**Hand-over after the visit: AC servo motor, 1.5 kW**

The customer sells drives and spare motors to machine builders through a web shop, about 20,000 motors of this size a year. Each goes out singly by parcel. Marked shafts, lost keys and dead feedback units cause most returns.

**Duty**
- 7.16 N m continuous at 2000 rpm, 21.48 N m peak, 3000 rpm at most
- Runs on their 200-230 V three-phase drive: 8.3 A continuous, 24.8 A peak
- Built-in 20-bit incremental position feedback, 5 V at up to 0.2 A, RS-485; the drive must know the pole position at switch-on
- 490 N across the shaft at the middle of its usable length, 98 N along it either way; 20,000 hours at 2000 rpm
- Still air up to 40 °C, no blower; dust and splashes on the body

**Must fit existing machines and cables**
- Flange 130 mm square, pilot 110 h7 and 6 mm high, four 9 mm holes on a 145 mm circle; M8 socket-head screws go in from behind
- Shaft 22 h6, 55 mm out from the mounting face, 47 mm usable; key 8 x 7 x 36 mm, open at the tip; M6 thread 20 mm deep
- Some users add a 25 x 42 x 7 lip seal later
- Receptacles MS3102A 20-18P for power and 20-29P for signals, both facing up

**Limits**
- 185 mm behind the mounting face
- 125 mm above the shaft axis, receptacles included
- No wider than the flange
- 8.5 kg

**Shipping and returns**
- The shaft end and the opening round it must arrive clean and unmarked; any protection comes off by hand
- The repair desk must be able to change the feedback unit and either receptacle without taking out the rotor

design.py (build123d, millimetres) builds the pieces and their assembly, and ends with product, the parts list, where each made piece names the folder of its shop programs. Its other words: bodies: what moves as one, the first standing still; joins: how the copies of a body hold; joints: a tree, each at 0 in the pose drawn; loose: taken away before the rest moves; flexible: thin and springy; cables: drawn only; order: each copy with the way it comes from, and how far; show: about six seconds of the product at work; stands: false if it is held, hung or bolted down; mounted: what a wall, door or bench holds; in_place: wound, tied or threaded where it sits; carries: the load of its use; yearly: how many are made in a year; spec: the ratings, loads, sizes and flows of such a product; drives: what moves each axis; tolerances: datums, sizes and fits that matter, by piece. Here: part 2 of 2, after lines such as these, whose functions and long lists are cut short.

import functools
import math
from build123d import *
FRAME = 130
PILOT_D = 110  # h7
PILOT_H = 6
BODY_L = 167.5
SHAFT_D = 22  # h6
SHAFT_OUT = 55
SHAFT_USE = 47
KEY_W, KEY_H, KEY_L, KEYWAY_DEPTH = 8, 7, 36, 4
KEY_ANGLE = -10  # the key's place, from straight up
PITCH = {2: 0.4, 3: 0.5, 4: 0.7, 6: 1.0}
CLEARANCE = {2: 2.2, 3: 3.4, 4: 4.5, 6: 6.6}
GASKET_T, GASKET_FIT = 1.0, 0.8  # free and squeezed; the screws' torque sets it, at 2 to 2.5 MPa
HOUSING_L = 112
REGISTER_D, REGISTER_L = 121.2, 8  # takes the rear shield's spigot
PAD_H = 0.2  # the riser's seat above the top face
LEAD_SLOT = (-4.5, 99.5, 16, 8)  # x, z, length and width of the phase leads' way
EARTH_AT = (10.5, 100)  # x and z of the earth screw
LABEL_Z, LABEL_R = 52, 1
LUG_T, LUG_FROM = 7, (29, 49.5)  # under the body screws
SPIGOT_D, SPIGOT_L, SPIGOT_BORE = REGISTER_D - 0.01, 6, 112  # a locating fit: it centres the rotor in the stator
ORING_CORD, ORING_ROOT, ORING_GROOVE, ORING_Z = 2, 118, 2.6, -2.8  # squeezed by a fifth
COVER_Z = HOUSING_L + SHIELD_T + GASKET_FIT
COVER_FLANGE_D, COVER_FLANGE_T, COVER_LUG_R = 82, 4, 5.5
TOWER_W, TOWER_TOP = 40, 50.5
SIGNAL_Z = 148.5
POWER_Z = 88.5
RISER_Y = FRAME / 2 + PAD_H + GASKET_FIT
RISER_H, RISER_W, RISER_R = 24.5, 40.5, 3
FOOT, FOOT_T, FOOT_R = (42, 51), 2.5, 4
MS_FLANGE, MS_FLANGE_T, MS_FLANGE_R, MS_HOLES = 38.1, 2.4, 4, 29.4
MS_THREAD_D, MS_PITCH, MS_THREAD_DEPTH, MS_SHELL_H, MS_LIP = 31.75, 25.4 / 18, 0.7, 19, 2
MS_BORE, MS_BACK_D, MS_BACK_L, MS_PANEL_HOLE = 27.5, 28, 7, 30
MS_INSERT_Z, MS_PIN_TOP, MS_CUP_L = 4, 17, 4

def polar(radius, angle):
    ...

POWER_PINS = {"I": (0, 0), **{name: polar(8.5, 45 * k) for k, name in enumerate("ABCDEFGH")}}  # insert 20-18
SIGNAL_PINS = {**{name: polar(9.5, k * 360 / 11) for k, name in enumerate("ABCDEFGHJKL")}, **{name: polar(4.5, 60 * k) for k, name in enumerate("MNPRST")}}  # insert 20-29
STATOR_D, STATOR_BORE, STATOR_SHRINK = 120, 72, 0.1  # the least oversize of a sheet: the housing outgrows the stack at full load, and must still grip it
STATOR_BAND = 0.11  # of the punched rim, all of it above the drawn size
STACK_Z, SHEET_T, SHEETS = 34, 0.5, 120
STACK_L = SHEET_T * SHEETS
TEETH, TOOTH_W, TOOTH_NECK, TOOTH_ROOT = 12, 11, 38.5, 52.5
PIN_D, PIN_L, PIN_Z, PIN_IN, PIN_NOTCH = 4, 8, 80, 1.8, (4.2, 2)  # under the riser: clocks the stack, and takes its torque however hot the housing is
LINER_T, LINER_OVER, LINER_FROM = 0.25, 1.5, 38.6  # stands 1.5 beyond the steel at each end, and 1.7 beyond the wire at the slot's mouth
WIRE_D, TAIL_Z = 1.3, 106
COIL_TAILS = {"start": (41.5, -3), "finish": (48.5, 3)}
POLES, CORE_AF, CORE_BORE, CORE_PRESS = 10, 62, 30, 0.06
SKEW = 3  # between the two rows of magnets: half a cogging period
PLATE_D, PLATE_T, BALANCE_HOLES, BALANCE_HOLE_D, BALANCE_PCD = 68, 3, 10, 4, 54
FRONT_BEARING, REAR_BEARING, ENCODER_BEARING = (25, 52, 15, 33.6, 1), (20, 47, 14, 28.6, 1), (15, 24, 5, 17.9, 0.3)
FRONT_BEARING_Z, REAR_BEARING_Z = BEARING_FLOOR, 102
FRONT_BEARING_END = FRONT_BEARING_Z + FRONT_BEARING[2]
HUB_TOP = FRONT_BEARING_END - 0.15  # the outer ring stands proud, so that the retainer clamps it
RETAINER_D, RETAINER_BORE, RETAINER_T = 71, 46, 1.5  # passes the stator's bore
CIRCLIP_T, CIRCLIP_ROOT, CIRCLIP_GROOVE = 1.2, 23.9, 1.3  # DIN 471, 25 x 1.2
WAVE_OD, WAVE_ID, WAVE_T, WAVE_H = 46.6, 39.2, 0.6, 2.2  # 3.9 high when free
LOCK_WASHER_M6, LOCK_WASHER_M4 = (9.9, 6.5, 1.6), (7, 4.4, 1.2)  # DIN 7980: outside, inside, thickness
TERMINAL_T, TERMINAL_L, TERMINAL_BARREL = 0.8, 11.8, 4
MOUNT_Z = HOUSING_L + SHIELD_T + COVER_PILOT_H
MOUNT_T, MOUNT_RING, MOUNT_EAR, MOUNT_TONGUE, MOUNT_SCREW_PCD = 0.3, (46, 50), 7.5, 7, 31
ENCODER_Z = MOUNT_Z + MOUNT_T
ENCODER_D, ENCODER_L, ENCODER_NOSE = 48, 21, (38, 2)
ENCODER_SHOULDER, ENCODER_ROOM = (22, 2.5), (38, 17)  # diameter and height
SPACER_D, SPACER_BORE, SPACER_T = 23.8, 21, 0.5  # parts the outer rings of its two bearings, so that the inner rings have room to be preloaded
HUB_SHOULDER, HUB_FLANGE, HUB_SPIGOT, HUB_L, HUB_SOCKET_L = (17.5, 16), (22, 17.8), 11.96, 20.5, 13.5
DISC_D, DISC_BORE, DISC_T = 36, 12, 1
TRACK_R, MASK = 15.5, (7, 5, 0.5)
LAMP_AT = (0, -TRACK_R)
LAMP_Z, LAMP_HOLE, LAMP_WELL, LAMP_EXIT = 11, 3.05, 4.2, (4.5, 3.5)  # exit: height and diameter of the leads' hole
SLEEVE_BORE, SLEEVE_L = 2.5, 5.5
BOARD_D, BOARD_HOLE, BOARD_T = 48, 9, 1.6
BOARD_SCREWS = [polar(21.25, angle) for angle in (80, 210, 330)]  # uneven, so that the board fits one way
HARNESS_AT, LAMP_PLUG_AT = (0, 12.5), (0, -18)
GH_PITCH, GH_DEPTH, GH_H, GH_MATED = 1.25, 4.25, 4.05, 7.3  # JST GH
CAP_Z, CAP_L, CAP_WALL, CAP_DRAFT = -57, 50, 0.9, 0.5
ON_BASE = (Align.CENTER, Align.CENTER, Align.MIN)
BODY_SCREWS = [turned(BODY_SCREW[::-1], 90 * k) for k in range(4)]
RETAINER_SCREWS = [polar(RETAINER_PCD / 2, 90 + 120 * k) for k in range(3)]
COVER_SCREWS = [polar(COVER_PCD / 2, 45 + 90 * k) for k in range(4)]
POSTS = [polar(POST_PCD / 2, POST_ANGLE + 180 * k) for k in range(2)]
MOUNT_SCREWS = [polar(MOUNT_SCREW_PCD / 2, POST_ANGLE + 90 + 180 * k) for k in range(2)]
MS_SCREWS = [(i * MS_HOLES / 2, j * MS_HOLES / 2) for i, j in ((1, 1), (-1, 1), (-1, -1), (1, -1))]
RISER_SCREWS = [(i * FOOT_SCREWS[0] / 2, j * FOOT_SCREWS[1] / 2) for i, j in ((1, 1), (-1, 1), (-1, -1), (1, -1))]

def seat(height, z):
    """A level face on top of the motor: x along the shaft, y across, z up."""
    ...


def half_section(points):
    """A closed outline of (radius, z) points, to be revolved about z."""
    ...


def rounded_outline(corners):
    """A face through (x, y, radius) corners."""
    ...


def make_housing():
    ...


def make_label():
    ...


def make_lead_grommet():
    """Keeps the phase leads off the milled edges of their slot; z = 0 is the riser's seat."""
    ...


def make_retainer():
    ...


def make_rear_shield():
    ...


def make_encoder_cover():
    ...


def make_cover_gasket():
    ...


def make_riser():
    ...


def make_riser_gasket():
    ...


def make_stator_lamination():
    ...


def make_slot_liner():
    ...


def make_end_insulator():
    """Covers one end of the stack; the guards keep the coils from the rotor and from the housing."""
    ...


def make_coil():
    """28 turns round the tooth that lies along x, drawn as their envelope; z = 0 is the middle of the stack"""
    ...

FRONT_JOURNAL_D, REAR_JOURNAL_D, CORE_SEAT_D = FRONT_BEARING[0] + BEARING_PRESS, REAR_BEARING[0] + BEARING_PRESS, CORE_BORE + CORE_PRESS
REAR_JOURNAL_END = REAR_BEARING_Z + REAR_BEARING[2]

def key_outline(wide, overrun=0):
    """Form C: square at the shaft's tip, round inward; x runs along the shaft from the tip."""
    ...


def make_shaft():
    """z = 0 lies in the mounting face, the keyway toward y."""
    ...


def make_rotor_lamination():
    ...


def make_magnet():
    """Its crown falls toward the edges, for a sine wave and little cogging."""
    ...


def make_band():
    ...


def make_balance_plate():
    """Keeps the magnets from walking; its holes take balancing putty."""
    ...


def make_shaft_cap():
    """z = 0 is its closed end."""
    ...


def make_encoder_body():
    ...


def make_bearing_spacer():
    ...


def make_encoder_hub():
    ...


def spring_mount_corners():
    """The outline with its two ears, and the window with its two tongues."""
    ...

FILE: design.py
def make_spring_mount():
    """A slim ring: stiff about the axis, soft along and across it, so that the encoder follows the shaft. Two ears go to the shield, two tongues to the encoder."""
    rim, window = spring_mount_corners()
    with BuildPart() as mount:
        with BuildSketch():
            add(rounded_outline(rim))
            add(rounded_outline(window), mode=Mode.SUBTRACT)
            with Locations(POSTS + MOUNT_SCREWS):
                Circle(CLEARANCE[3] / 2, mode=Mode.SUBTRACT)
        extrude(amount=MOUNT_T)
    return mount.part


def make_encoder_board():
    with BuildPart() as board:
        with BuildSketch():
            Circle(BOARD_D / 2)
            Circle(BOARD_HOLE / 2, mode=Mode.SUBTRACT)
            with Locations(BOARD_SCREWS):
                Circle(CLEARANCE[2] / 2, mode=Mode.SUBTRACT)
        extrude(amount=BOARD_T)
    return board.part


def make_code_disc():
    """Chrome on glass: 2500 lines, an index and three commutation tracks."""
    with BuildPart() as disc:
        Cylinder(DISC_D / 2, DISC_T, align=ON_BASE)
        Hole(DISC_BORE / 2)
    return disc.part


def make_mask():
    with BuildPart() as mask:
        Box(*MASK, align=ON_BASE)
    return mask.part


# ======== Standard parts

def make_lamp():
    with BuildPart() as lamp:
        Cylinder(3 / 2, 5.2, align=ON_BASE)
        fillet(lamp.edges().sort_by(Axis.Z)[-1], 1.4)
        Cylinder(3.8 / 2, 1, align=ON_BASE)
        with GridLocations(2.5, 0, 2, 1):
            Box(0.5, 0.5, 4, align=(Align.CENTER, Align.CENTER, Align.MAX))
    return lamp.part


def make_sleeve():
    with BuildPart() as sleeve:
        Cylinder(LAMP_EXIT[1] / 2, SLEEVE_L, align=ON_BASE)
        Hole(SLEEVE_BORE / 2)
    return sleeve.part


def make_spring_pin():
    """As it sits in its hole; 4.5 across when free."""
    with BuildPart() as pin:
        Cylinder(PIN_D / 2 + 0.02, PIN_L, align=ON_BASE)
        chamfer(pin.edges().filter_by(GeomType.CIRCLE), 0.3)
        Cylinder(PIN_D / 2 - 0.8, PIN_L, align=ON_BASE, mode=Mode.SUBTRACT)
        Box(PIN_D, 0.3, PIN_L, align=(Align.MIN, Align.CENTER, Align.MIN), mode=Mode.SUBTRACT)
    return pin.part


def make_socket(ways):
    with BuildPart() as socket:
        Box((ways - 1) * GH_PITCH + 4.5, GH_DEPTH, GH_H, align=ON_BASE)
        add(make_plug(ways), mode=Mode.SUBTRACT)
    return socket.part


def make_plug(ways):
    with BuildPart() as plug:
        with BuildSketch(Plane.XY.offset(GH_MATED)):
            Rectangle((ways - 1) * GH_PITCH + 2.5, 2.4)
            Rectangle(2, 1.8, align=(Align.CENTER, Align.MIN))  # key and latch
        extrude(amount=-5.7)
    return plug.part


def make_receptacle_shell(pins, pin_d):
    """z = 0 is the back of the flange; the coupling thread is drawn as rings"""
    crest, root, top = MS_THREAD_D / 2, MS_THREAD_D / 2 - MS_THREAD_DEPTH, MS_FLANGE_T + MS_SHELL_H
    turns = int((MS_SHELL_H - MS_LIP) / MS_PITCH)
    thread = [(r, top - MS_LIP - (k + part) * MS_PITCH) for k in range(turns) for r, part in ((root, 0), (crest, 0.35), (crest, 0.5), (root, 0.85))]
    with BuildPart() as shell:
        with BuildSketch():
            RectangleRounded(MS_FLANGE, MS_FLANGE, MS_FLANGE_R)
            with Locations(MS_SCREWS):
                Circle(3.2 / 2, mode=Mode.SUBTRACT)
        extrude(amount=MS_FLANGE_T)
        revolve(half_section([(0, top), (root - 0.3, top), (root, top - 0.3), *thread, (root, 0), (MS_BACK_D / 2, 0), (MS_BACK_D / 2, -MS_BACK_L), (0, -MS_BACK_L)]), Axis.Z)
        with BuildSketch(Plane.XY.offset(MS_INSERT_Z)):
            Circle(MS_BORE / 2)
            with Locations((-MS_BORE / 2, 0)):
                Rectangle(2.6, 2, mode=Mode.SUBTRACT)  # polarising key
        extrude(amount=top, mode=Mode.SUBTRACT)
        add(make_contacts(pins, pin_d), mode=Mode.SUBTRACT)
    return shell.part


def make_contacts(pins, pin_d):
    r, back = pin_d / 2, -MS_BACK_L
    with BuildPart() as pin:
        revolve(half_section([(0, MS_PIN_TOP), (r / 2, MS_PIN_TOP), (r, MS_PIN_TOP - r), (r, back), (r + 0.5, back), (r + 0.5, back - MS_CUP_L), (0, back - MS_CUP_L)]), Axis.Z)
    with BuildPart() as contacts:
        with Locations(list(pins.values())):
            add(pin.part)
    return contacts.part


def make_receptacle_gasket():
    with BuildPart() as gasket:
        with BuildSketch():
            RectangleRounded(MS_FLANGE, MS_FLANGE, MS_FLANGE_R)
            Circle(MS_PANEL_HOLE / 2 - 0.5, mode=Mode.SUBTRACT)
            with Locations(MS_SCREWS):
                Circle(CLEARANCE[3] / 2, mode=Mode.SUBTRACT)
        extrude(amount=GASKET_T)
    return gasket.part


def make_bearing_ring(bearing, outer):
    """The balls are drawn as a bead of the outer ring that runs in the inner ring's race"""
    bore, outside, wide, between, edge = bearing
    r, far, inward = (outside / 2, between / 2 + 0.1, -1) if outer else (bore / 2, between / 2, 1)
    race = [(far, 0.65 * wide), (far - 0.12 * wide, 0.55 * wide), (far - 0.12 * wide, 0.45 * wide), (far, 0.35 * wide)]
    with BuildPart() as ring:
        revolve(half_section([(far, 0), (r + inward * edge / 2, 0), (r, edge / 2), (r, wide - edge / 2), (r + inward * edge / 2, wide), (far, wide), *race]), Axis.Z)
    return ring.part


def make_key():
    with BuildPart() as key:
        extrude(key_outline(KEY_W), amount=KEY_H)
        chamfer(key.faces().sort_by(Axis.Z)[-1].edges(), 0.3)
    return key.part


def make_circlip():
    inner, back, lug, gap = CIRCLIP_ROOT / 2, 3, 4.4, 4.2
    with BuildPart() as circlip:
        with BuildSketch():
            with Locations((0, 0.2 * back)):
                Circle(inner + 0.8 * back)
            with Locations((0, -0.6 * inner)):
                Rectangle(gap + 8, inner, align=(Align.CENTER, Align.MAX))
            Circle(inner + lug, mode=Mode.INTERSECT)
            Circle(inner, mode=Mode.SUBTRACT)
            Rectangle(gap, 2 * inner, align=(Align.CENTER, Align.MAX), mode=Mode.SUBTRACT)
            with Locations((-4.1, -13.8), (4.1, -13.8)):
                Circle(1, mode=Mode.SUBTRACT)  # for the pliers
        extrude(amount=CIRCLIP_T)
    return circlip.part


def make_wave_washer():
    swing = (WAVE_H - WAVE_T) / 2
    rim = lambda d: Edge.make_spline([(*polar(d / 2, a), swing + polar(swing, 3 * a)[0]) for a in range(0, 360, 10)], periodic=True)
    with BuildPart() as washer:
        extrude(Face.make_surface_from_curves(rim(WAVE_ID), rim(WAVE_OD)), amount=WAVE_T, dir=(0, 0, 1))
    return washer.part


def make_lock_washer(outside, inside, thick):
    with BuildPart() as washer:
        Cylinder(outside / 2, thick, align=ON_BASE)
        Hole(inside / 2)
        with Locations(Location((outside / 2, 0, thick / 2), (30, 0, 0))):
            Box(outside / 2, 0.3, 4 * thick, mode=Mode.SUBTRACT)
    return washer.part


def make_o_ring():
    with BuildPart() as ring:
        Torus((ORING_ROOT + ORING_CORD) / 2, ORING_CORD / 2)
    return ring.part


def make_earth_terminal():
    """The wire leaves along x."""
    with BuildPart() as terminal:
        with BuildSketch():
            Circle(8.5 / 2)
            Rectangle(7.6, 3.4, align=(Align.MIN, Align.CENTER))
            Circle(4.3 / 2, mode=Mode.SUBTRACT)
        extrude(amount=TERMINAL_T)
        with BuildSketch(Plane.YZ.offset(TERMINAL_L)):
            with Locations((0, TERMINAL_BARREL / 2)):
                Circle(TERMINAL_BARREL / 2)
                Circle(TERMINAL_BARREL / 2 - TERMINAL_T, mode=Mode.SUBTRACT)
        extrude(amount=-4.8)
    return terminal.part


def make_screw(size, length, head):
    """head: (diameter, height, diameter of its top, key size or None for a cross recess)"""
    across, high, crown, key = head
    r, tip = size / 2, 0.6 * PITCH[size]
    with BuildPart() as screw:
        revolve(half_section([(0, -length), (r - tip, -length), (r, tip - length), (r, 0), (across / 2, 0), (across / 2, high), (0, high)]), Axis.Z)
        fillet(screw.faces().sort_by(Axis.Z)[-1].edges(), (across - crown) / 2)
        with BuildSketch(Plane.XY.offset(high)):
            if key:
                RegularPolygon(key / 2, 6, major_radius=False)
            else:
                Rectangle(size, size / 4)
                Rectangle(size / 4, size)
        extrude(amount=-0.55 * high, mode=Mode.SUBTRACT)
    return screw.part


CAP_HEAD = {3: (5.5, 3, 5, 2.5), 4: (7, 4, 6.3, 3), 6: (10, 6, 9, 5)}  # ISO 4762
BUTTON_HEAD = {4: (7.6, 2.2, 3.8, 2.5)}  # ISO 7380
PAN_HEAD = {2: (4, 1.6, 2.4, None), 3: (5.6, 2.4, 3.2, None)}  # ISO 7045


# ======== Places

MOTOR = Pos(0, 0, FRAME / 2) * Plane.YZ.location
ROTOR = MOTOR * Rot(0, 0, KEY_ANGLE)
PAD = MOTOR * seat(FRAME / 2 + PAD_H, POWER_Z).location
RISER = MOTOR * seat(RISER_Y, POWER_Z).location
POWER = RISER * Pos(0, 0, RISER_H + GASKET_FIT)
SIGNAL = MOTOR * seat(TOWER_TOP + GASKET_FIT, SIGNAL_Z).location
EARTH = PAD * Pos(EARTH_AT[1] - POWER_Z, EARTH_AT[0]) * Rot(0, 0, 190)
ENCODER = MOTOR * Pos(0, 0, ENCODER_Z)
BOARD_TOP = ENCODER * Pos(0, 0, ENCODER_L + BOARD_T)
UNDER = Pos(0, 0, -(GASKET_T + GASKET_FIT) / 2)  # a gasket under a face, squeezed alike from both sides
FLIP = Rot(0, 180, 0)
ROWS = (-SKEW / 2, SKEW / 2)


def along(z, x=0, y=0):
    return MOTOR * Pos(x, y, z)


if __name__ == "__main__":
    stator_lamination, rotor_lamination, liner, insulator, coil = make_stator_lamination(), make_rotor_lamination(), make_slot_liner(), make_end_insulator(), make_coil()
    magnet, plate, receptacle_gasket = make_magnet(), make_balance_plate(), make_receptacle_gasket()
    encoder_inner, encoder_outer = make_bearing_ring(ENCODER_BEARING, False), make_bearing_ring(ENCODER_BEARING, True)
    body_screw, body_washer, cover_screw = make_screw(6, 20, CAP_HEAD[6]), make_lock_washer(*LOCK_WASHER_M6), make_screw(4, 12, CAP_HEAD[4])
    button_screw, riser_screw = make_screw(4, 8, BUTTON_HEAD[4]), make_screw(3, 8, CAP_HEAD[3])
    receptacle_screw, mount_screw, board_screw = make_screw(3, 8, PAN_HEAD[3]), make_screw(3, 5, PAN_HEAD[3]), make_screw(2, 6, PAN_HEAD[2])
    encoder_seats = [ENCODER * Pos(0, 0, ENCODER_SHOULDER[1] + k * (ENCODER_BEARING[2] + SPACER_T)) for k in range(2)]
    assembly = Compound(children=[
        MOTOR * make_housing(),  # Housing-1
        MOTOR * seat(FRAME / 2, LABEL_Z).location * make_label(),  # Label-1
        along(FRONT_BEARING_Z) * make_bearing_ring(FRONT_BEARING, True),  # Front bearing outer ring-1
        along(FRONT_BEARING_Z) * make_bearing_ring(FRONT_BEARING, False),  # Front bearing inner ring-1
        along(FRONT_BEARING_END) * make_retainer(),  # Bearing retainer-1
        *[along(FRONT_BEARING_END + RETAINER_T, x, y) * button_screw for x, y in RETAINER_SCREWS],  # Retainer screw, thread lock
        *[along(STACK_Z + k * SHEET_T) * stator_lamination for k in range(SHEETS)],  # Stator lamination
        *[along(STACK_Z - LINER_OVER) * Rot(0, 0, (k + 0.5) * 360 / TEETH) * liner for k in range(TEETH)],  # Slot liner
        along(STACK_Z) * FLIP * insulator,  # End insulator-1
        along(STACK_Z + STACK_L) * insulator,  # End insulator-2
        *[along(STACK_Z + STACK_L / 2) * Rot(0, 0, k * 360 / TEETH) * coil for k in range(TEETH)],  # Stator coil
        ROTOR * make_shaft(),  # Shaft-1
        ROTOR * seat(SHAFT_D / 2 - KEYWAY_DEPTH, -SHAFT_OUT).location * make_key(),  # Key-1
        ROTOR * Pos(0, 0, CAP_Z) * make_shaft_cap(),  # Shaft cap-1
        ROTOR * Pos(0, 0, FRONT_BEARING_Z - CIRCLIP_T) * make_circlip(),  # Circlip-1
        *[ROTOR * Pos(0, 0, z) * FLIP * plate for z in (STACK_Z, STACK_Z + STACK_L + PLATE_T)],  # Balance plate
        *[ROTOR * Pos(0, 0, STACK_Z + k * SHEET_T) * Rot(0, 0, ROWS[0]) * rotor_lamination for k in range(SHEETS // 2)],  # Rotor lamination
        *[ROTOR * Pos(0, 0, STACK_Z + (k + 1) * SHEET_T) * Rot(0, 0, ROWS[1]) * FLIP * rotor_lamination for k in range(SHEETS // 2, SHEETS)],  # Rotor lamination
        *[ROTOR * Rot(0, 0, skew + k * 360 / POLES) * Pos(CORE_AF / 2, 0, STACK_Z + row * STACK_L / 2) * magnet for row, skew in enumerate(ROWS) for k in range(POLES)],  # Rotor magnet
        ROTOR * Pos(0, 0, STACK_Z) * make_band(),  # Rotor band-1
        along(REAR_BEARING_Z) * make_bearing_ring(REAR_BEARING, False),  # Rear bearing inner ring-1
        along(REAR_BEARING_Z) * make_bearing_ring(REAR_BEARING, True),  # Rear bearing outer ring-1
        along(REAR_JOURNAL_END) * make_wave_washer(),  # Wave washer-1
        along(HOUSING_L) * make_rear_shield(),  # Rear shield-1
        along(HOUSING_L + ORING_Z) * make_o_ring(),  # O-ring-1
        *[along(HOUSING_L + LUG_T, x, y) * body_washer for x, y in BODY_SCREWS],  # Body lock washer
        *[along(HOUSING_L + LUG_T + LOCK_WASHER_M6[2], x, y) * body_screw for x, y in BODY_SCREWS],  # Body screw
        MOTOR * seat(STATOR_D / 2 - PIN_IN, PIN_Z).location * make_spring_pin(),  # Stator pin-1
        PAD * Pos(LEAD_SLOT[1] - POWER_Z, LEAD_SLOT[0]) * make_lead_grommet(),  # Lead grommet-1
        EARTH * make_earth_terminal(),  # Earth terminal-1
        EARTH * Pos(0, 0, TERMINAL_T) * make_lock_washer(*LOCK_WASHER_M4),  # Earth lock washer-1
        EARTH * Pos(0, 0, TERMINAL_T + LOCK_WASHER_M4[2]) * button_screw,  # Earth screw-1
        RISER * UNDER * make_riser_gasket(),  # Riser gasket-1
        RISER * make_riser(),  # Riser-1
        *[RISER * Pos(x, y, FOOT_T) * riser_screw for x, y in RISER_SCREWS],  # Riser screw, thread lock
        *[place * UNDER * receptacle_gasket for place in (POWER, SIGNAL)],  # Receptacle gasket
        POWER * make_receptacle_shell(POWER_PINS, 2.4),  # Power receptacle-1
        POWER * make_contacts(POWER_PINS, 2.4),  # Power contacts-1
        SIGNAL * make_receptacle_shell(SIGNAL_PINS, 1.6),  # Signal receptacle-1
        SIGNAL * make_contacts(SIGNAL_PINS, 1.6),  # Signal contacts-1
        *[place * Pos(x, y, MS_FLANGE_T) * receptacle_screw for place in (POWER, SIGNAL) for x, y in MS_SCREWS],  # Receptacle screw, thread lock
        ENCODER * make_encoder_body(),  # Encoder body-1
        ENCODER * make_encoder_hub(),  # Encoder hub-1
        *[place * encoder_inner for place in encoder_seats],  # Encoder bearing inner ring
        *[place * encoder_outer for place in encoder_seats],  # Encoder bearing outer ring
        encoder_seats[0] * Pos(0, 0, ENCODER_BEARING[2]) * make_bearing_spacer(),  # Encoder bearing spacer-1
        ENCODER * Pos(*LAMP_AT, LAMP_Z) * make_lamp(),  # Encoder LED-1
        ENCODER * seat(-ENCODER_D / 2 - 0.2, LAMP_EXIT[0]).location * make_sleeve(),  # LED wire sleeve-1
        ENCODER * Pos(*LAMP_AT, ENCODER_ROOM[1]) * make_mask(),  # Encoder mask-1
        ENCODER * Pos(0, 0, HUB_FLANGE[1]) * make_code_disc(),  # Encoder disc-1
        ENCODER * Pos(0, 0, HUB_L) * make_screw(4, 16, CAP_HEAD[4]),  # Hub screw, thread lock-1
        ENCODER * Pos(0, 0, ENCODER_L) * make_encoder_board(),  # Encoder board-1
        *[BOARD_TOP * Pos(x, y) * board_screw for x, y in BOARD_SCREWS],  # Board screw, thread lock
        BOARD_TOP * Pos(*HARNESS_AT) * make_socket(5),  # Harness socket-1
        BOARD_TOP * Pos(*HARNESS_AT) * make_plug(5),  # Harness plug-1
        BOARD_TOP * Pos(*LAMP_PLUG_AT) * make_socket(2),  # LED socket-1
        BOARD_TOP * Pos(*LAMP_PLUG_AT) * make_plug(2),  # LED plug-1
        along(MOUNT_Z) * make_spring_mount(),  # Encoder spring mount-1
        *[along(MOUNT_Z, x, y) * FLIP * mount_screw for x, y in MOUNT_SCREWS],  # Mount screw, thread lock
        *[along(ENCODER_Z, x, y) * mount_screw for x, y in POSTS],  # Mount screw, thread lock
        along(COVER_Z) * UNDER * make_cover_gasket(),  # Cover gasket-1
        along(COVER_Z) * make_encoder_cover(),  # Encoder cover-1
        *[along(COVER_Z + COVER_FLANGE_T, x, y) * cover_screw for x, y in COVER_SCREWS],  # Cover screw, thread lock
    ])


# ======== Wiring

def point(place, x=0, y=0, z=0):
    return [round(v, 2) for v in (place * Pos(x, y, z)).position]


def way(place, x, y, z):
    return [round(v, 3) for v in ((place * Pos(x, y, z)).position - place.position).normalized()]


def through(place, at, toward):
    return ["frame", point(place, *at), way(place, *toward)]


def cup(place, pins, name, toward):
    return through(place, (*pins[name], -MS_BACK_L - MS_CUP_L), (0, 0, toward))


def round_stator(radius, angle, z, sense):
    return through(MOTOR, (*polar(radius, angle), z), (*polar(sense, angle + 90), 0))


def tail(coil, end):
    """Radius and angle of one end of a coil's wire."""
    x, y = COIL_TAILS[end]
    return math.hypot(x, y), coil * 360 / TEETH + math.degrees(math.atan2(y, x))


def link(start, end, lane=None):
    """A sleeved link between two coil ends; a long one keeps to its lane, a radius and a height."""
    (r0, a0), (r1, a1) = tail(*start), tail(*end)
    sweep = (a1 - a0 + 180) % 360 - 180
    sense = math.copysign(1, sweep)
    middle = [round_stator(lane[0], a0 + sweep * k / 4, lane[1], sense) for k in (1, 2, 3)] if lane else []
    return {"d": 2, "finish": "#e8dcb0 plastic", "through": [round_stator(r0, a0, TAIL_Z - 0.5, sense), *middle, round_stator(r1, a1, TAIL_Z - 0.5, sense)]}


def slack(place, centre, radius, start, sweep, heights):
    """A loose turn of wire, by which a receptacle lifts out to be soldered or the cover comes off to be unplugged."""
    steps, sense = abs(sweep) // 45, math.copysign(1, sweep)
    angles, rise = [start + sweep * k / steps for k in range(steps + 1)], heights[1] - heights[0]
    lean = rise / (radius * math.radians(abs(sweep)))
    return [through(place * Pos(*centre), (*polar(radius, angle), heights[0] + rise * k / steps), (*polar(sense, angle + 90), lean)) for k, angle in enumerate(angles)]


LEAD_D, LEAD_BEND = 2.4, 7.5  # 1.5 mm2, class 180; a sleeve is shrunk over each solder cup


def phase_lead(pin, turn, across, end, colour):
    (radius, angle), (centre, *rest) = tail(*end), turn
    slot = [through(MOTOR, (LEAD_SLOT[0] + across, FRAME / 2 - 2 - 2 * step, LEAD_SLOT[1] + step), (0, -2, 1)) for step in (-1.5, 1.5)]
    return {"d": LEAD_D, "finish": colour, "through": [
        cup(POWER, POWER_PINS, pin, -1), *slack(POWER, centre, LEAD_BEND, *rest), *slot, round_stator(radius, angle, TAIL_Z + 0.5, math.copysign(1, angle - 90))]}


def signal_wire(way_number, pin, colour):
    x, y = HARNESS_AT[0] + (way_number - 3) * GH_PITCH, HARNESS_AT[1]
    high = GH_MATED + 4
    return {"d": 1, "finish": colour, "through": [
        through(BOARD_TOP, (x, y, GH_MATED), (0, 0, 1)), through(BOARD_TOP, (x, y - 4, high), (0, -1, 0)),
        *slack(BOARD_TOP, (10, 0), 10 - x, 180, 225, (high, high)), cup(SIGNAL, SIGNAL_PINS, pin, 1)]}


def lamp_wire(side, colour):
    x, outside = side * GH_PITCH / 2, -ENCODER_D / 2 - 3
    return {"d": 0.8, "finish": colour, "through": [
        through(ENCODER, (2 * x, -TRACK_R, LAMP_Z - 4), (0, 0, -1)), through(ENCODER, (x, -TRACK_R - 3, LAMP_EXIT[0] - 0.3), (0, -1, 0)),
        through(ENCODER, (x, outside + 3.5, LAMP_EXIT[0] - 0.3), (0, -1, 0)), through(ENCODER, (x, outside, LAMP_EXIT[0] + 3.5), (0, 0, 1)),
        through(BOARD_TOP, (x, outside, GH_MATED), (0, 0, 1)), through(BOARD_TOP, (x, (outside + LAMP_PLUG_AT[1]) / 2, GH_MATED + 4.5), (0, 1, 0)),
        through(BOARD_TOP, (x, LAMP_PLUG_AT[1], GH_MATED), (0, 0, -1))]}


# Each phase is two pairs of neighbouring coils, wound alike and joined in opposite senses; the three meet in star at coil 8.
# All links keep 2 mm outside the stator's bore, so that the rotor passes them.
LINKS = [
    link((3, "finish"), (2, "finish")), link((2, "start"), (9, "finish"), (39, 107.6)), link((9, "start"), (8, "start")),  # U
    link((1, "start"), (0, "start")), link((0, "finish"), (6, "finish"), (53, 107)), link((6, "start"), (7, "start")),  # V
    link((4, "finish"), (5, "finish")), link((5, "start"), (10, "finish"), (39, 105.3)), link((10, "start"), (11, "start")),  # W
    link((7, "finish"), (8, "finish")), link((11, "finish"), (8, "finish"), (45, 108))]


def copies(piece, count, first=1):
    return [f"{piece}-{k}" for k in range(first, first + count)]


def put(names, toward, travel):
    return {"put": [names] if isinstance(names, str) else names, "from": toward, "travel": travel}


FRONT, REAR, ABOVE = [-1, 0, 0], [1, 0, 0], [0, 0, 1]
STATOR_SHEETS, ROTOR_SHEETS = copies("Stator lamination", SHEETS), copies("Rotor lamination", SHEETS)
COILS, MAGNETS = copies("Stator coil", TEETH), copies("Rotor magnet", 2 * POLES)
BLACK = "#1b1b1e paint"


def bearing(name, number):
    return {f"{name} {ring} ring": {"bought": f"BEARING {number}"} for ring in ("inner", "outer")}


def receptacle(name, bought, grams):
    return {f"{name} receptacle": {"bought": bought, "material": "aluminium shell, rubber insert", "finish": BLACK, "grams": grams},
            f"{name} contacts": {"bought": bought, "material": "brass, silver plated", "finish": "silver", "grams": 12}}


def connector(name, ways):
    bought = f"JST GH {ways}-way keyed socket and plug, 50 V 1 A"
    return {f"{name} {part}": {"bought": bought, "material": "PA66 V0, tinned contacts", "finish": "#efe9d8 plastic", "grams": 0.2} for part in ("socket", "plug")}


def fit(diameter, z, size, ra=1.6):
    return {"at": [diameter / 2, 0, z], "size": size, "ra": ra}


product = {
    "name": "AC servo motor, 130 mm flange, 1.5 kW",
    "yearly": 20000,
    "pieces": {
        "Housing": {"folder": "housing", "material": "aluminium A356", "finish": BLACK},  # A356-T6, since as cast it would yield round the stator; the grade stands without its temper
        "Rear shield": {"folder": "rear_shield", "material": "aluminium A380", "finish": BLACK},
        "Encoder cover": {"folder": "encoder_cover", "material": "aluminium A380", "finish": BLACK},
        "Riser": {"folder": "riser", "material": "aluminium A380", "finish": BLACK},
        "Label": {"folder": "label", "material": "PET", "finish": "#eef0f2 plastic"},
        "Bearing retainer": {"folder": "bearing_retainer", "material": "structural steel S355", "finish": "zinc steel"},
        "Stator lamination": {"folder": "stator_lamination", "material": "electrical steel M400-50A", "finish": "steel"},
        "Slot liner": {"folder": "slot_liner", "material": "PET", "finish": "#efe6c8 plastic"},
        "End insulator": {"folder": "end_insulator", "material": "PBT-GF30 V0", "finish": "#e3dcc6 plastic"},
        "Stator coil": {"bought": "enamelled copper winding wire 1.3 mm, class 155, 28 turns, varnished", "material": "copper", "finish": "copper", "grams": 60},
        "Stator pin": {"bought": "slotted spring pin ISO 8752 4 x 8", "material": "spring steel", "finish": "blackened spring steel", "grams": 0.5},
        "Lead grommet": {"folder": "lead_grommet", "material": "rubber NBR", "finish": "black rubber"},
        "Shaft": {"folder": "shaft", "material": "steel C45", "finish": "bright steel"},
        "Rotor lamination": {"folder": "rotor_lamination", "material": "electrical steel M400-50A", "finish": "steel"},
        "Rotor magnet": {"bought": "sintered NdFeB N42SH segment magnet 30 x 17 x 4", "material": "neodymium iron boron", "finish": "nickel", "grams": 12.4},
        "Rotor band": {"bought": "resin-bonded glass fibre banding tape 0.2 x 20, two layers", "material": "glass fibre tape", "finish": "#cdbf8a plastic", "grams": 10},
        "Balance plate": {"folder": "balance_plate", "material": "stainless steel 304", "finish": "stainless steel"},
        "Key": {"bought": "parallel key DIN6885 C 8 x 7 x 36, steel C45", "material": "steel C45", "finish": "bright steel", "grams": 15.4},
        "Shaft cap": {"folder": "shaft_cap", "material": "LDPE", "finish": "#0f6cb0 plastic"},
        **bearing("Front bearing", 6205), **bearing("Rear bearing", 6204), **bearing("Encoder bearing", 6802),
        "Circlip": {"bought": "shaft circlip DIN 471 25 x 1.2, groove 23.9 x 1.3", "material": "spring steel", "finish": "blackened spring steel", "grams": 1.8, "flexible": True},
        "Wave washer": {"bought": "wave spring washer for bearing 6204, 46.6 x 39.2 x 0.6, 90 N", "material": "spring steel", "finish": "bright steel", "grams": 2.3, "flexible": True},
        "O-ring": {"bought": "ORING 118x2", "material": "rubber NBR"},
        "Cover gasket": {"folder": "cover_gasket", "material": "rubber NBR", "finish": "black rubber"},
        "Riser gasket": {"folder": "riser_gasket", "material": "rubber NBR", "finish": "black rubber"},
        "Receptacle gasket": {"bought": "flange gasket MS52000-8 for shell size 20, 1 mm", "material": "rubber NBR", "finish": "black rubber", "grams": 0.9},
        **receptacle("Power", "circular connector MS3102A20-18P, 9 pins, 500 V 23 A", 32),
        **receptacle("Signal", "circular connector MS3102A20-29P, 17 pins, 500 V 13 A", 32),
        "Earth terminal": {"bought": "bare crimp ring terminal M4, 1.5-2.5 mm2", "material": "copper, tinned", "finish": "tin", "grams": 0.7},
        "Encoder body": {"folder": "encoder_body", "material": "aluminium 6061-T6", "finish": "aluminium"},
        "Encoder hub": {"folder": "encoder_hub", "material": "brass C360", "finish": "brass"},
        "Encoder bearing spacer": {"folder": "bearing_spacer", "material": "stainless steel 304", "finish": "stainless steel"},
        "Encoder spring mount": {"folder": "spring_mount", "material": "stainless spring steel 301", "finish": "stainless steel", "flexible": True},
        "Encoder board": {"folder": "encoder_board", "material": "FR4", "finish": "green"},
        "Encoder disc": {"bought": "chrome-on-glass code disc 36 x 12 x 1, 2500 lines, index and 10-pole commutation tracks", "material": "glass", "finish": "clear", "grams": 2.3},
        "Encoder mask": {"bought": "chrome-on-glass index mask 7 x 5 x 0.5 for 2500 lines", "material": "glass", "finish": "clear", "grams": 0.05},
        "Encoder LED": {"bought": "LED 3 mm, 850 nm, 20 mA, 0.03 W", "material": "epoxy", "finish": "clear", "grams": 0.1},
        "LED wire sleeve": {"bought": "silicone sleeving 2.5 x 3.5, as a bush", "material": "silicone", "finish": "#f0f0ea rubber", "grams": 0.03},
        **connector("Harness", 5), **connector("LED", 2),
        "Body screw": {"bought": "ISO4762 M6x20", "finish": "blackened steel"},
        "Body lock washer": {"bought": "spring lock washer M6, DIN 7980, square section, 6.1 x 9.9 x 1.6", "material": "spring steel", "finish": "blackened steel", "grams": 0.5},
        "Earth lock washer": {"bought": "spring lock washer M4, DIN 7980, square section, 4.1 x 7 x 1.2", "material": "spring steel", "finish": "zinc steel", "grams": 0.2},
        "Cover screw, thread lock": {"bought": "ISO4762 M4x12", "finish": "blackened steel"},
        "Hub screw, thread lock": {"bought": "ISO4762 M4x16"},
        "Retainer screw, thread lock": {"bought": "ISO7380 M4x8", "finish": "blackened steel"},
        "Earth screw": {"bought": "ISO7380 M4x8"},
        "Riser screw, thread lock": {"bought": "ISO4762 M3x8", "finish": "blackened steel"},
        "Receptacle screw, thread lock": {"bought": "ISO7045 M3x8", "finish": "blackened steel"},
        "Mount screw, thread lock": {"bought": "ISO7045 M3x5"},
        "Board screw, thread lock": {"bought": "ISO7045 M2x6"},
    },
    "bodies": {
        "frame": ["Housing-1"],
        "rotor": ["Shaft-1", "Key-1", "Circlip-1", *copies("Balance plate", 2), *ROTOR_SHEETS, *MAGNETS, "Rotor band-1", "Front bearing inner ring-1", "Rear bearing inner ring-1",
                  "Encoder hub-1", "Encoder disc-1", "Hub screw, thread lock-1", *copies("Encoder bearing inner ring", 2)],
        "cap": ["Shaft cap-1"],
    },
    "joins": [
        ["Label-1", "Housing-1", "glue"],
        *[[a, b, "weld"] for a, b in zip(STATOR_SHEETS, STATOR_SHEETS[1:])],  # laser seams in the six notches
        *[[sheet, "Housing-1", "press"] for sheet in STATOR_SHEETS],
        ["Stator pin-1", "Housing-1", "press"], ["Lead grommet-1", "Housing-1", "glue"],
        *[[coil, insulator, "tie"] for coil in COILS for insulator in copies("End insulator", 2)],  # wound on, then varnished into one block with liners and stack
        *[[piece, "Shaft-1", "press"] for piece in (*ROTOR_SHEETS, *copies("Balance plate", 2), "Key-1", "Front bearing inner ring-1", "Rear bearing inner ring-1")],
        *[[magnet, ROTOR_SHEETS[SHEETS // 4 + k // POLES * SHEETS // 2], "glue"] for k, magnet in enumerate(MAGNETS)],  # each is bonded to all sheets under it
        *[["Rotor band-1", magnet, "tie"] for magnet in MAGNETS],  # wound taut and cured
        ["Circlip-1", "Shaft-1", "snap"],
        *[[ring, "Encoder hub-1", "glue"] for ring in copies("Encoder bearing inner ring", 2)],  # bonded while 20 N presses the front one toward the hub's shoulder, with a 0.3 gauge between disc and mask
        *[[ring, "Encoder body-1", "glue"] for ring in copies("Encoder bearing outer ring", 2)],
        ["Encoder disc-1", "Encoder hub-1", "glue"], ["Encoder mask-1", "Encoder body-1", "glue"], ["Encoder LED-1", "Encoder body-1", "glue"],
        ["LED wire sleeve-1", "Encoder body-1", "glue"],
        ["Harness socket-1", "Encoder board-1", "solder"], ["LED socket-1", "Encoder board-1", "solder"],
    ],
    "joints": [
        {"name": "shaft", "type": "hinge", "on": "frame", "moves": "rotor", "at": point(MOTOR), "axis": REAR},
        {"name": "cap", "type": "slide", "on": "rotor", "moves": "cap", "at": point(MOTOR, z=CAP_Z), "axis": FRONT, "range": [0, 70], "loose": True},
    ],
    "drives": [{"joint": "shaft", "by": ["Stator coil-1", "Rotor magnet-1"], "rated": 7.16, "peak": 21.48, "speed": 3000 * 6, "brake": False}],
    # Power: 200-230 V three-phase from the drive, 8.3 A rated and 24.8 A peak: U, V and W on pins F, I and B to the coils; pin E to the earth screw.
    # The seats of all screw heads stay free of paint, so the screws earth shield, riser, cover and both shells across their gaskets.
    # Signal: 5 V, 0.2 A from the drive on pins S and R to the encoder board, which feeds the LED; RS-485 on pins A and B; shield on pin L.
    # The drive, with its fuses, overload trip and stop circuit, stands in a cabinet of its own. There is no brake and no fan.
    "cables": [
        phase_lead("F", ((0.5, 1.8), 270, 360, (-18, -20.4)), 0, (3, "start"), "red plastic"),
        phase_lead("I", ((-8, 6), 10, 260, (-18, -19)), 4, (1, "finish"), "white plastic"),
        phase_lead("B", ((-1.3, -1.3), 90, 180, (-18, -19)), -4, (4, "start"), "black plastic"),
        *LINKS,
        {"d": LEAD_D, "finish": "#5aa528 plastic", "through": [
            cup(POWER, POWER_PINS, "E", -1), *slack(POWER, (-1.2, -6.8), LEAD_BEND, 90, -270, (-18, -22.5)), through(EARTH, (TERMINAL_L, 0, TERMINAL_BARREL / 2), (-1, 0, 0))]},
        signal_wire(1, "S", "red plastic"), signal_wire(2, "R", "black plastic"), signal_wire(3, "B", "white plastic"), signal_wire(4, "A", "blue plastic"), signal_wire(5, "L", "green plastic"),
        lamp_wire(1, "red plastic"), lamp_wire(-1, "black plastic"),
    ],
    "order": [
        {"group": "stator", "steps": [
            {"put": STATOR_SHEETS[:1]}, *[put(sheet, REAR, 5) for sheet in STATOR_SHEETS[1:]],
            put(copies("Slot liner", TEETH), REAR, 70), put("End insulator-1", FRONT, 10), put("End insulator-2", REAR, 10),
            {"put": COILS, "in_place": "wound"}]},
        {"group": "rotor", "steps": [
            {"put": ["Shaft-1"]}, put("Balance plate-1", REAR, 115),
            *[put(sheet, REAR, 110) for sheet in ROTOR_SHEETS[:SHEETS // 2]], put(MAGNETS[:POLES], REAR, 110),
            *[put(sheet, REAR, 80) for sheet in ROTOR_SHEETS[SHEETS // 2:]], put(MAGNETS[POLES:], REAR, 80), put("Balance plate-2", REAR, 50),
            {"put": ["Rotor band-1"], "in_place": "wound"}, put(["Rear bearing inner ring-1", "Rear bearing outer ring-1"], REAR, 45)]},
        {"group": "shield", "steps": [{"put": ["Rear shield-1"]}, put("Wave washer-1", FRONT, 25), put("O-ring-1", FRONT, 15)]},
        {"group": "board", "steps": [
            {"put": ["Encoder board-1"]}, put(["Harness socket-1", "Harness plug-1"], REAR, 10), put(["LED socket-1", "LED plug-1"], REAR, 10)]},
        {"group": "encoder", "steps": [
            {"put": ["Encoder body-1"]}, put(["Encoder bearing inner ring-1", "Encoder bearing outer ring-1"], REAR, 25),
            put("Encoder bearing spacer-1", REAR, 25), put(["Encoder bearing inner ring-2", "Encoder bearing outer ring-2"], REAR, 25),
            put("LED wire sleeve-1", [0, 0, -1], 10), put("Encoder LED-1", FRONT, 20), put("Encoder mask-1", REAR, 10), put("Encoder hub-1", REAR, 25), put("Encoder disc-1", REAR, 10),
            put("@board", REAR, 10), put(copies("Board screw, thread lock", 3), REAR, 10),
            put("Encoder spring mount-1", FRONT, 10), put(copies("Mount screw, thread lock", 2), FRONT, 10)]},
        {"group": "cover", "steps": [
            {"put": ["Encoder cover-1"]}, put("Receptacle gasket-2", ABOVE, 10), put(["Signal receptacle-1", "Signal contacts-1"], ABOVE, 20),
            put(copies("Receptacle screw, thread lock", 4, 5), ABOVE, 30)]},
        {"put": ["Housing-1"]},
        put("@stator", REAR, 95), put("Stator pin-1", ABOVE, 10), put("Lead grommet-1", ABOVE, 10),
        put(["Front bearing inner ring-1", "Front bearing outer ring-1"], REAR, 115), put("Bearing retainer-1", REAR, 100), put(copies("Retainer screw, thread lock", 3), REAR, 105),
        put("@rotor", REAR, 175), put("Circlip-1", FRONT, 65),  # a sleeve in the seal recess backs the inner ring while the shaft is pressed in
        put("@shield", REAR, 45), put(copies("Body lock washer", 4), REAR, 10), put(copies("Body screw", 4), REAR, 25),
        put("Earth terminal-1", ABOVE, 10), put("Earth lock washer-1", ABOVE, 10), put("Earth screw-1", ABOVE, 15),
        put("Riser gasket-1", ABOVE, 10), put("Riser-1", ABOVE, 15), put(copies("Riser screw, thread lock", 4), ABOVE, 35),
        put("Receptacle gasket-1", ABOVE, 10), put(["Power receptacle-1", "Power contacts-1"], ABOVE, 20), put(copies("Receptacle screw, thread lock", 4), ABOVE, 30),
        put("@encoder", REAR, 20), put("Hub screw, thread lock-1", REAR, 30), put(copies("Mount screw, thread lock", 2, 3), REAR, 35),
        put("Cover gasket-1", REAR, 40), put("@cover", REAR, 40), put(copies("Cover screw, thread lock", 4), REAR, 55),
        put("Label-1", ABOVE, 10), put("Key-1", way(ROTOR, 0, 1, 0), 10), put("Shaft cap-1", FRONT, 55),
    ],
    "show": [{"move": {"cap": 70}, "seconds": 1}, {"move": {"shaft": 90}, "seconds": 0.6}, {"move": {"shaft": 180}, "seconds": 0.6},
             {"move": {"shaft": 1080}, "seconds": 2, "steady": True}, {"move": {"shaft": 0}, "seconds": 2}],

    "tolerances": {
        "Housing": {"general": "ISO 2768-mK", "datums": [[PILOT_D / 2 + 5, 0, 0], [PILOT_D / 2, 0, -PILOT_H / 2]], "features": [
            fit(PILOT_D, -PILOT_H / 2, "h7"), fit(FRONT_BEARING[1], HUB_TOP - 7, "H7"), fit(STATOR_D, STACK_Z + 30, "JS7"), fit(REGISTER_D, HOUSING_L - 4, "H7")]},
        "Rear shield": {"general": "ISO 2768-mK", "datums": [[FRAME / 2 - 2, 0, 0], [SPIGOT_D / 2, 0, -0.8]], "features": [
            fit(SPIGOT_D, -0.8, "h6"), fit(SPIGOT_D, 1 - SPIGOT_L, "h6"), fit(REAR_BEARING[1], -3, "H7")]},
        # Both punched seats stay tight over their whole band, warm or cold; the pin and the tabs back them up.
        "Stator lamination": {"features": [{"at": [*polar((STATOR_D + STATOR_SHRINK) / 2, 180 / TEETH), SHEET_T / 2], "size": [0, STATOR_BAND]}]},
        "Rotor lamination": {"features": [{"at": [CORE_BORE / 2, 0, SHEET_T / 2], "size": [-0.035, 0.035]}]},
        "Balance plate": {"general": "ISO 2768-mK", "features": [fit(CORE_BORE, 1, "JS7")]},
        "Shaft": {"general": "ISO 2768-mK", "features": [
            fit(SHAFT_D, -15, "h6", 0.4), fit(FRONT_JOURNAL_D, HUB_TOP - 7, "js5", 0.4), fit(CORE_SEAT_D, STACK_Z + 30, "js6", 0.4), fit(REAR_JOURNAL_D, REAR_BEARING_Z + 7, "js5", 0.4)]}},
    "carries": [{"on": ["Shaft-1"], "newtons": 490}],
    "mounted": ["Housing-1"],
    "stands": False,
    "spec": {"size": [BODY_L - CAP_Z, FRAME, None], "grams": 7500, "volts": 230, "watts": 1500, "rpm": 3000, "mates": [["Housing-1", "PCD 145"]],
             "loads": [{"on": "Shaft-1", "newtons": 490, "way": [0, 0, -1], "at": point(MOTOR, z=SHAFT_USE / 2 - SHAFT_OUT)},
                       {"on": "Shaft-1", "newtons": 98, "way": REAR, "at": point(MOTOR, z=-SHAFT_OUT)}, {"joint": "shaft", "newton_metres": 21.48}]},
}
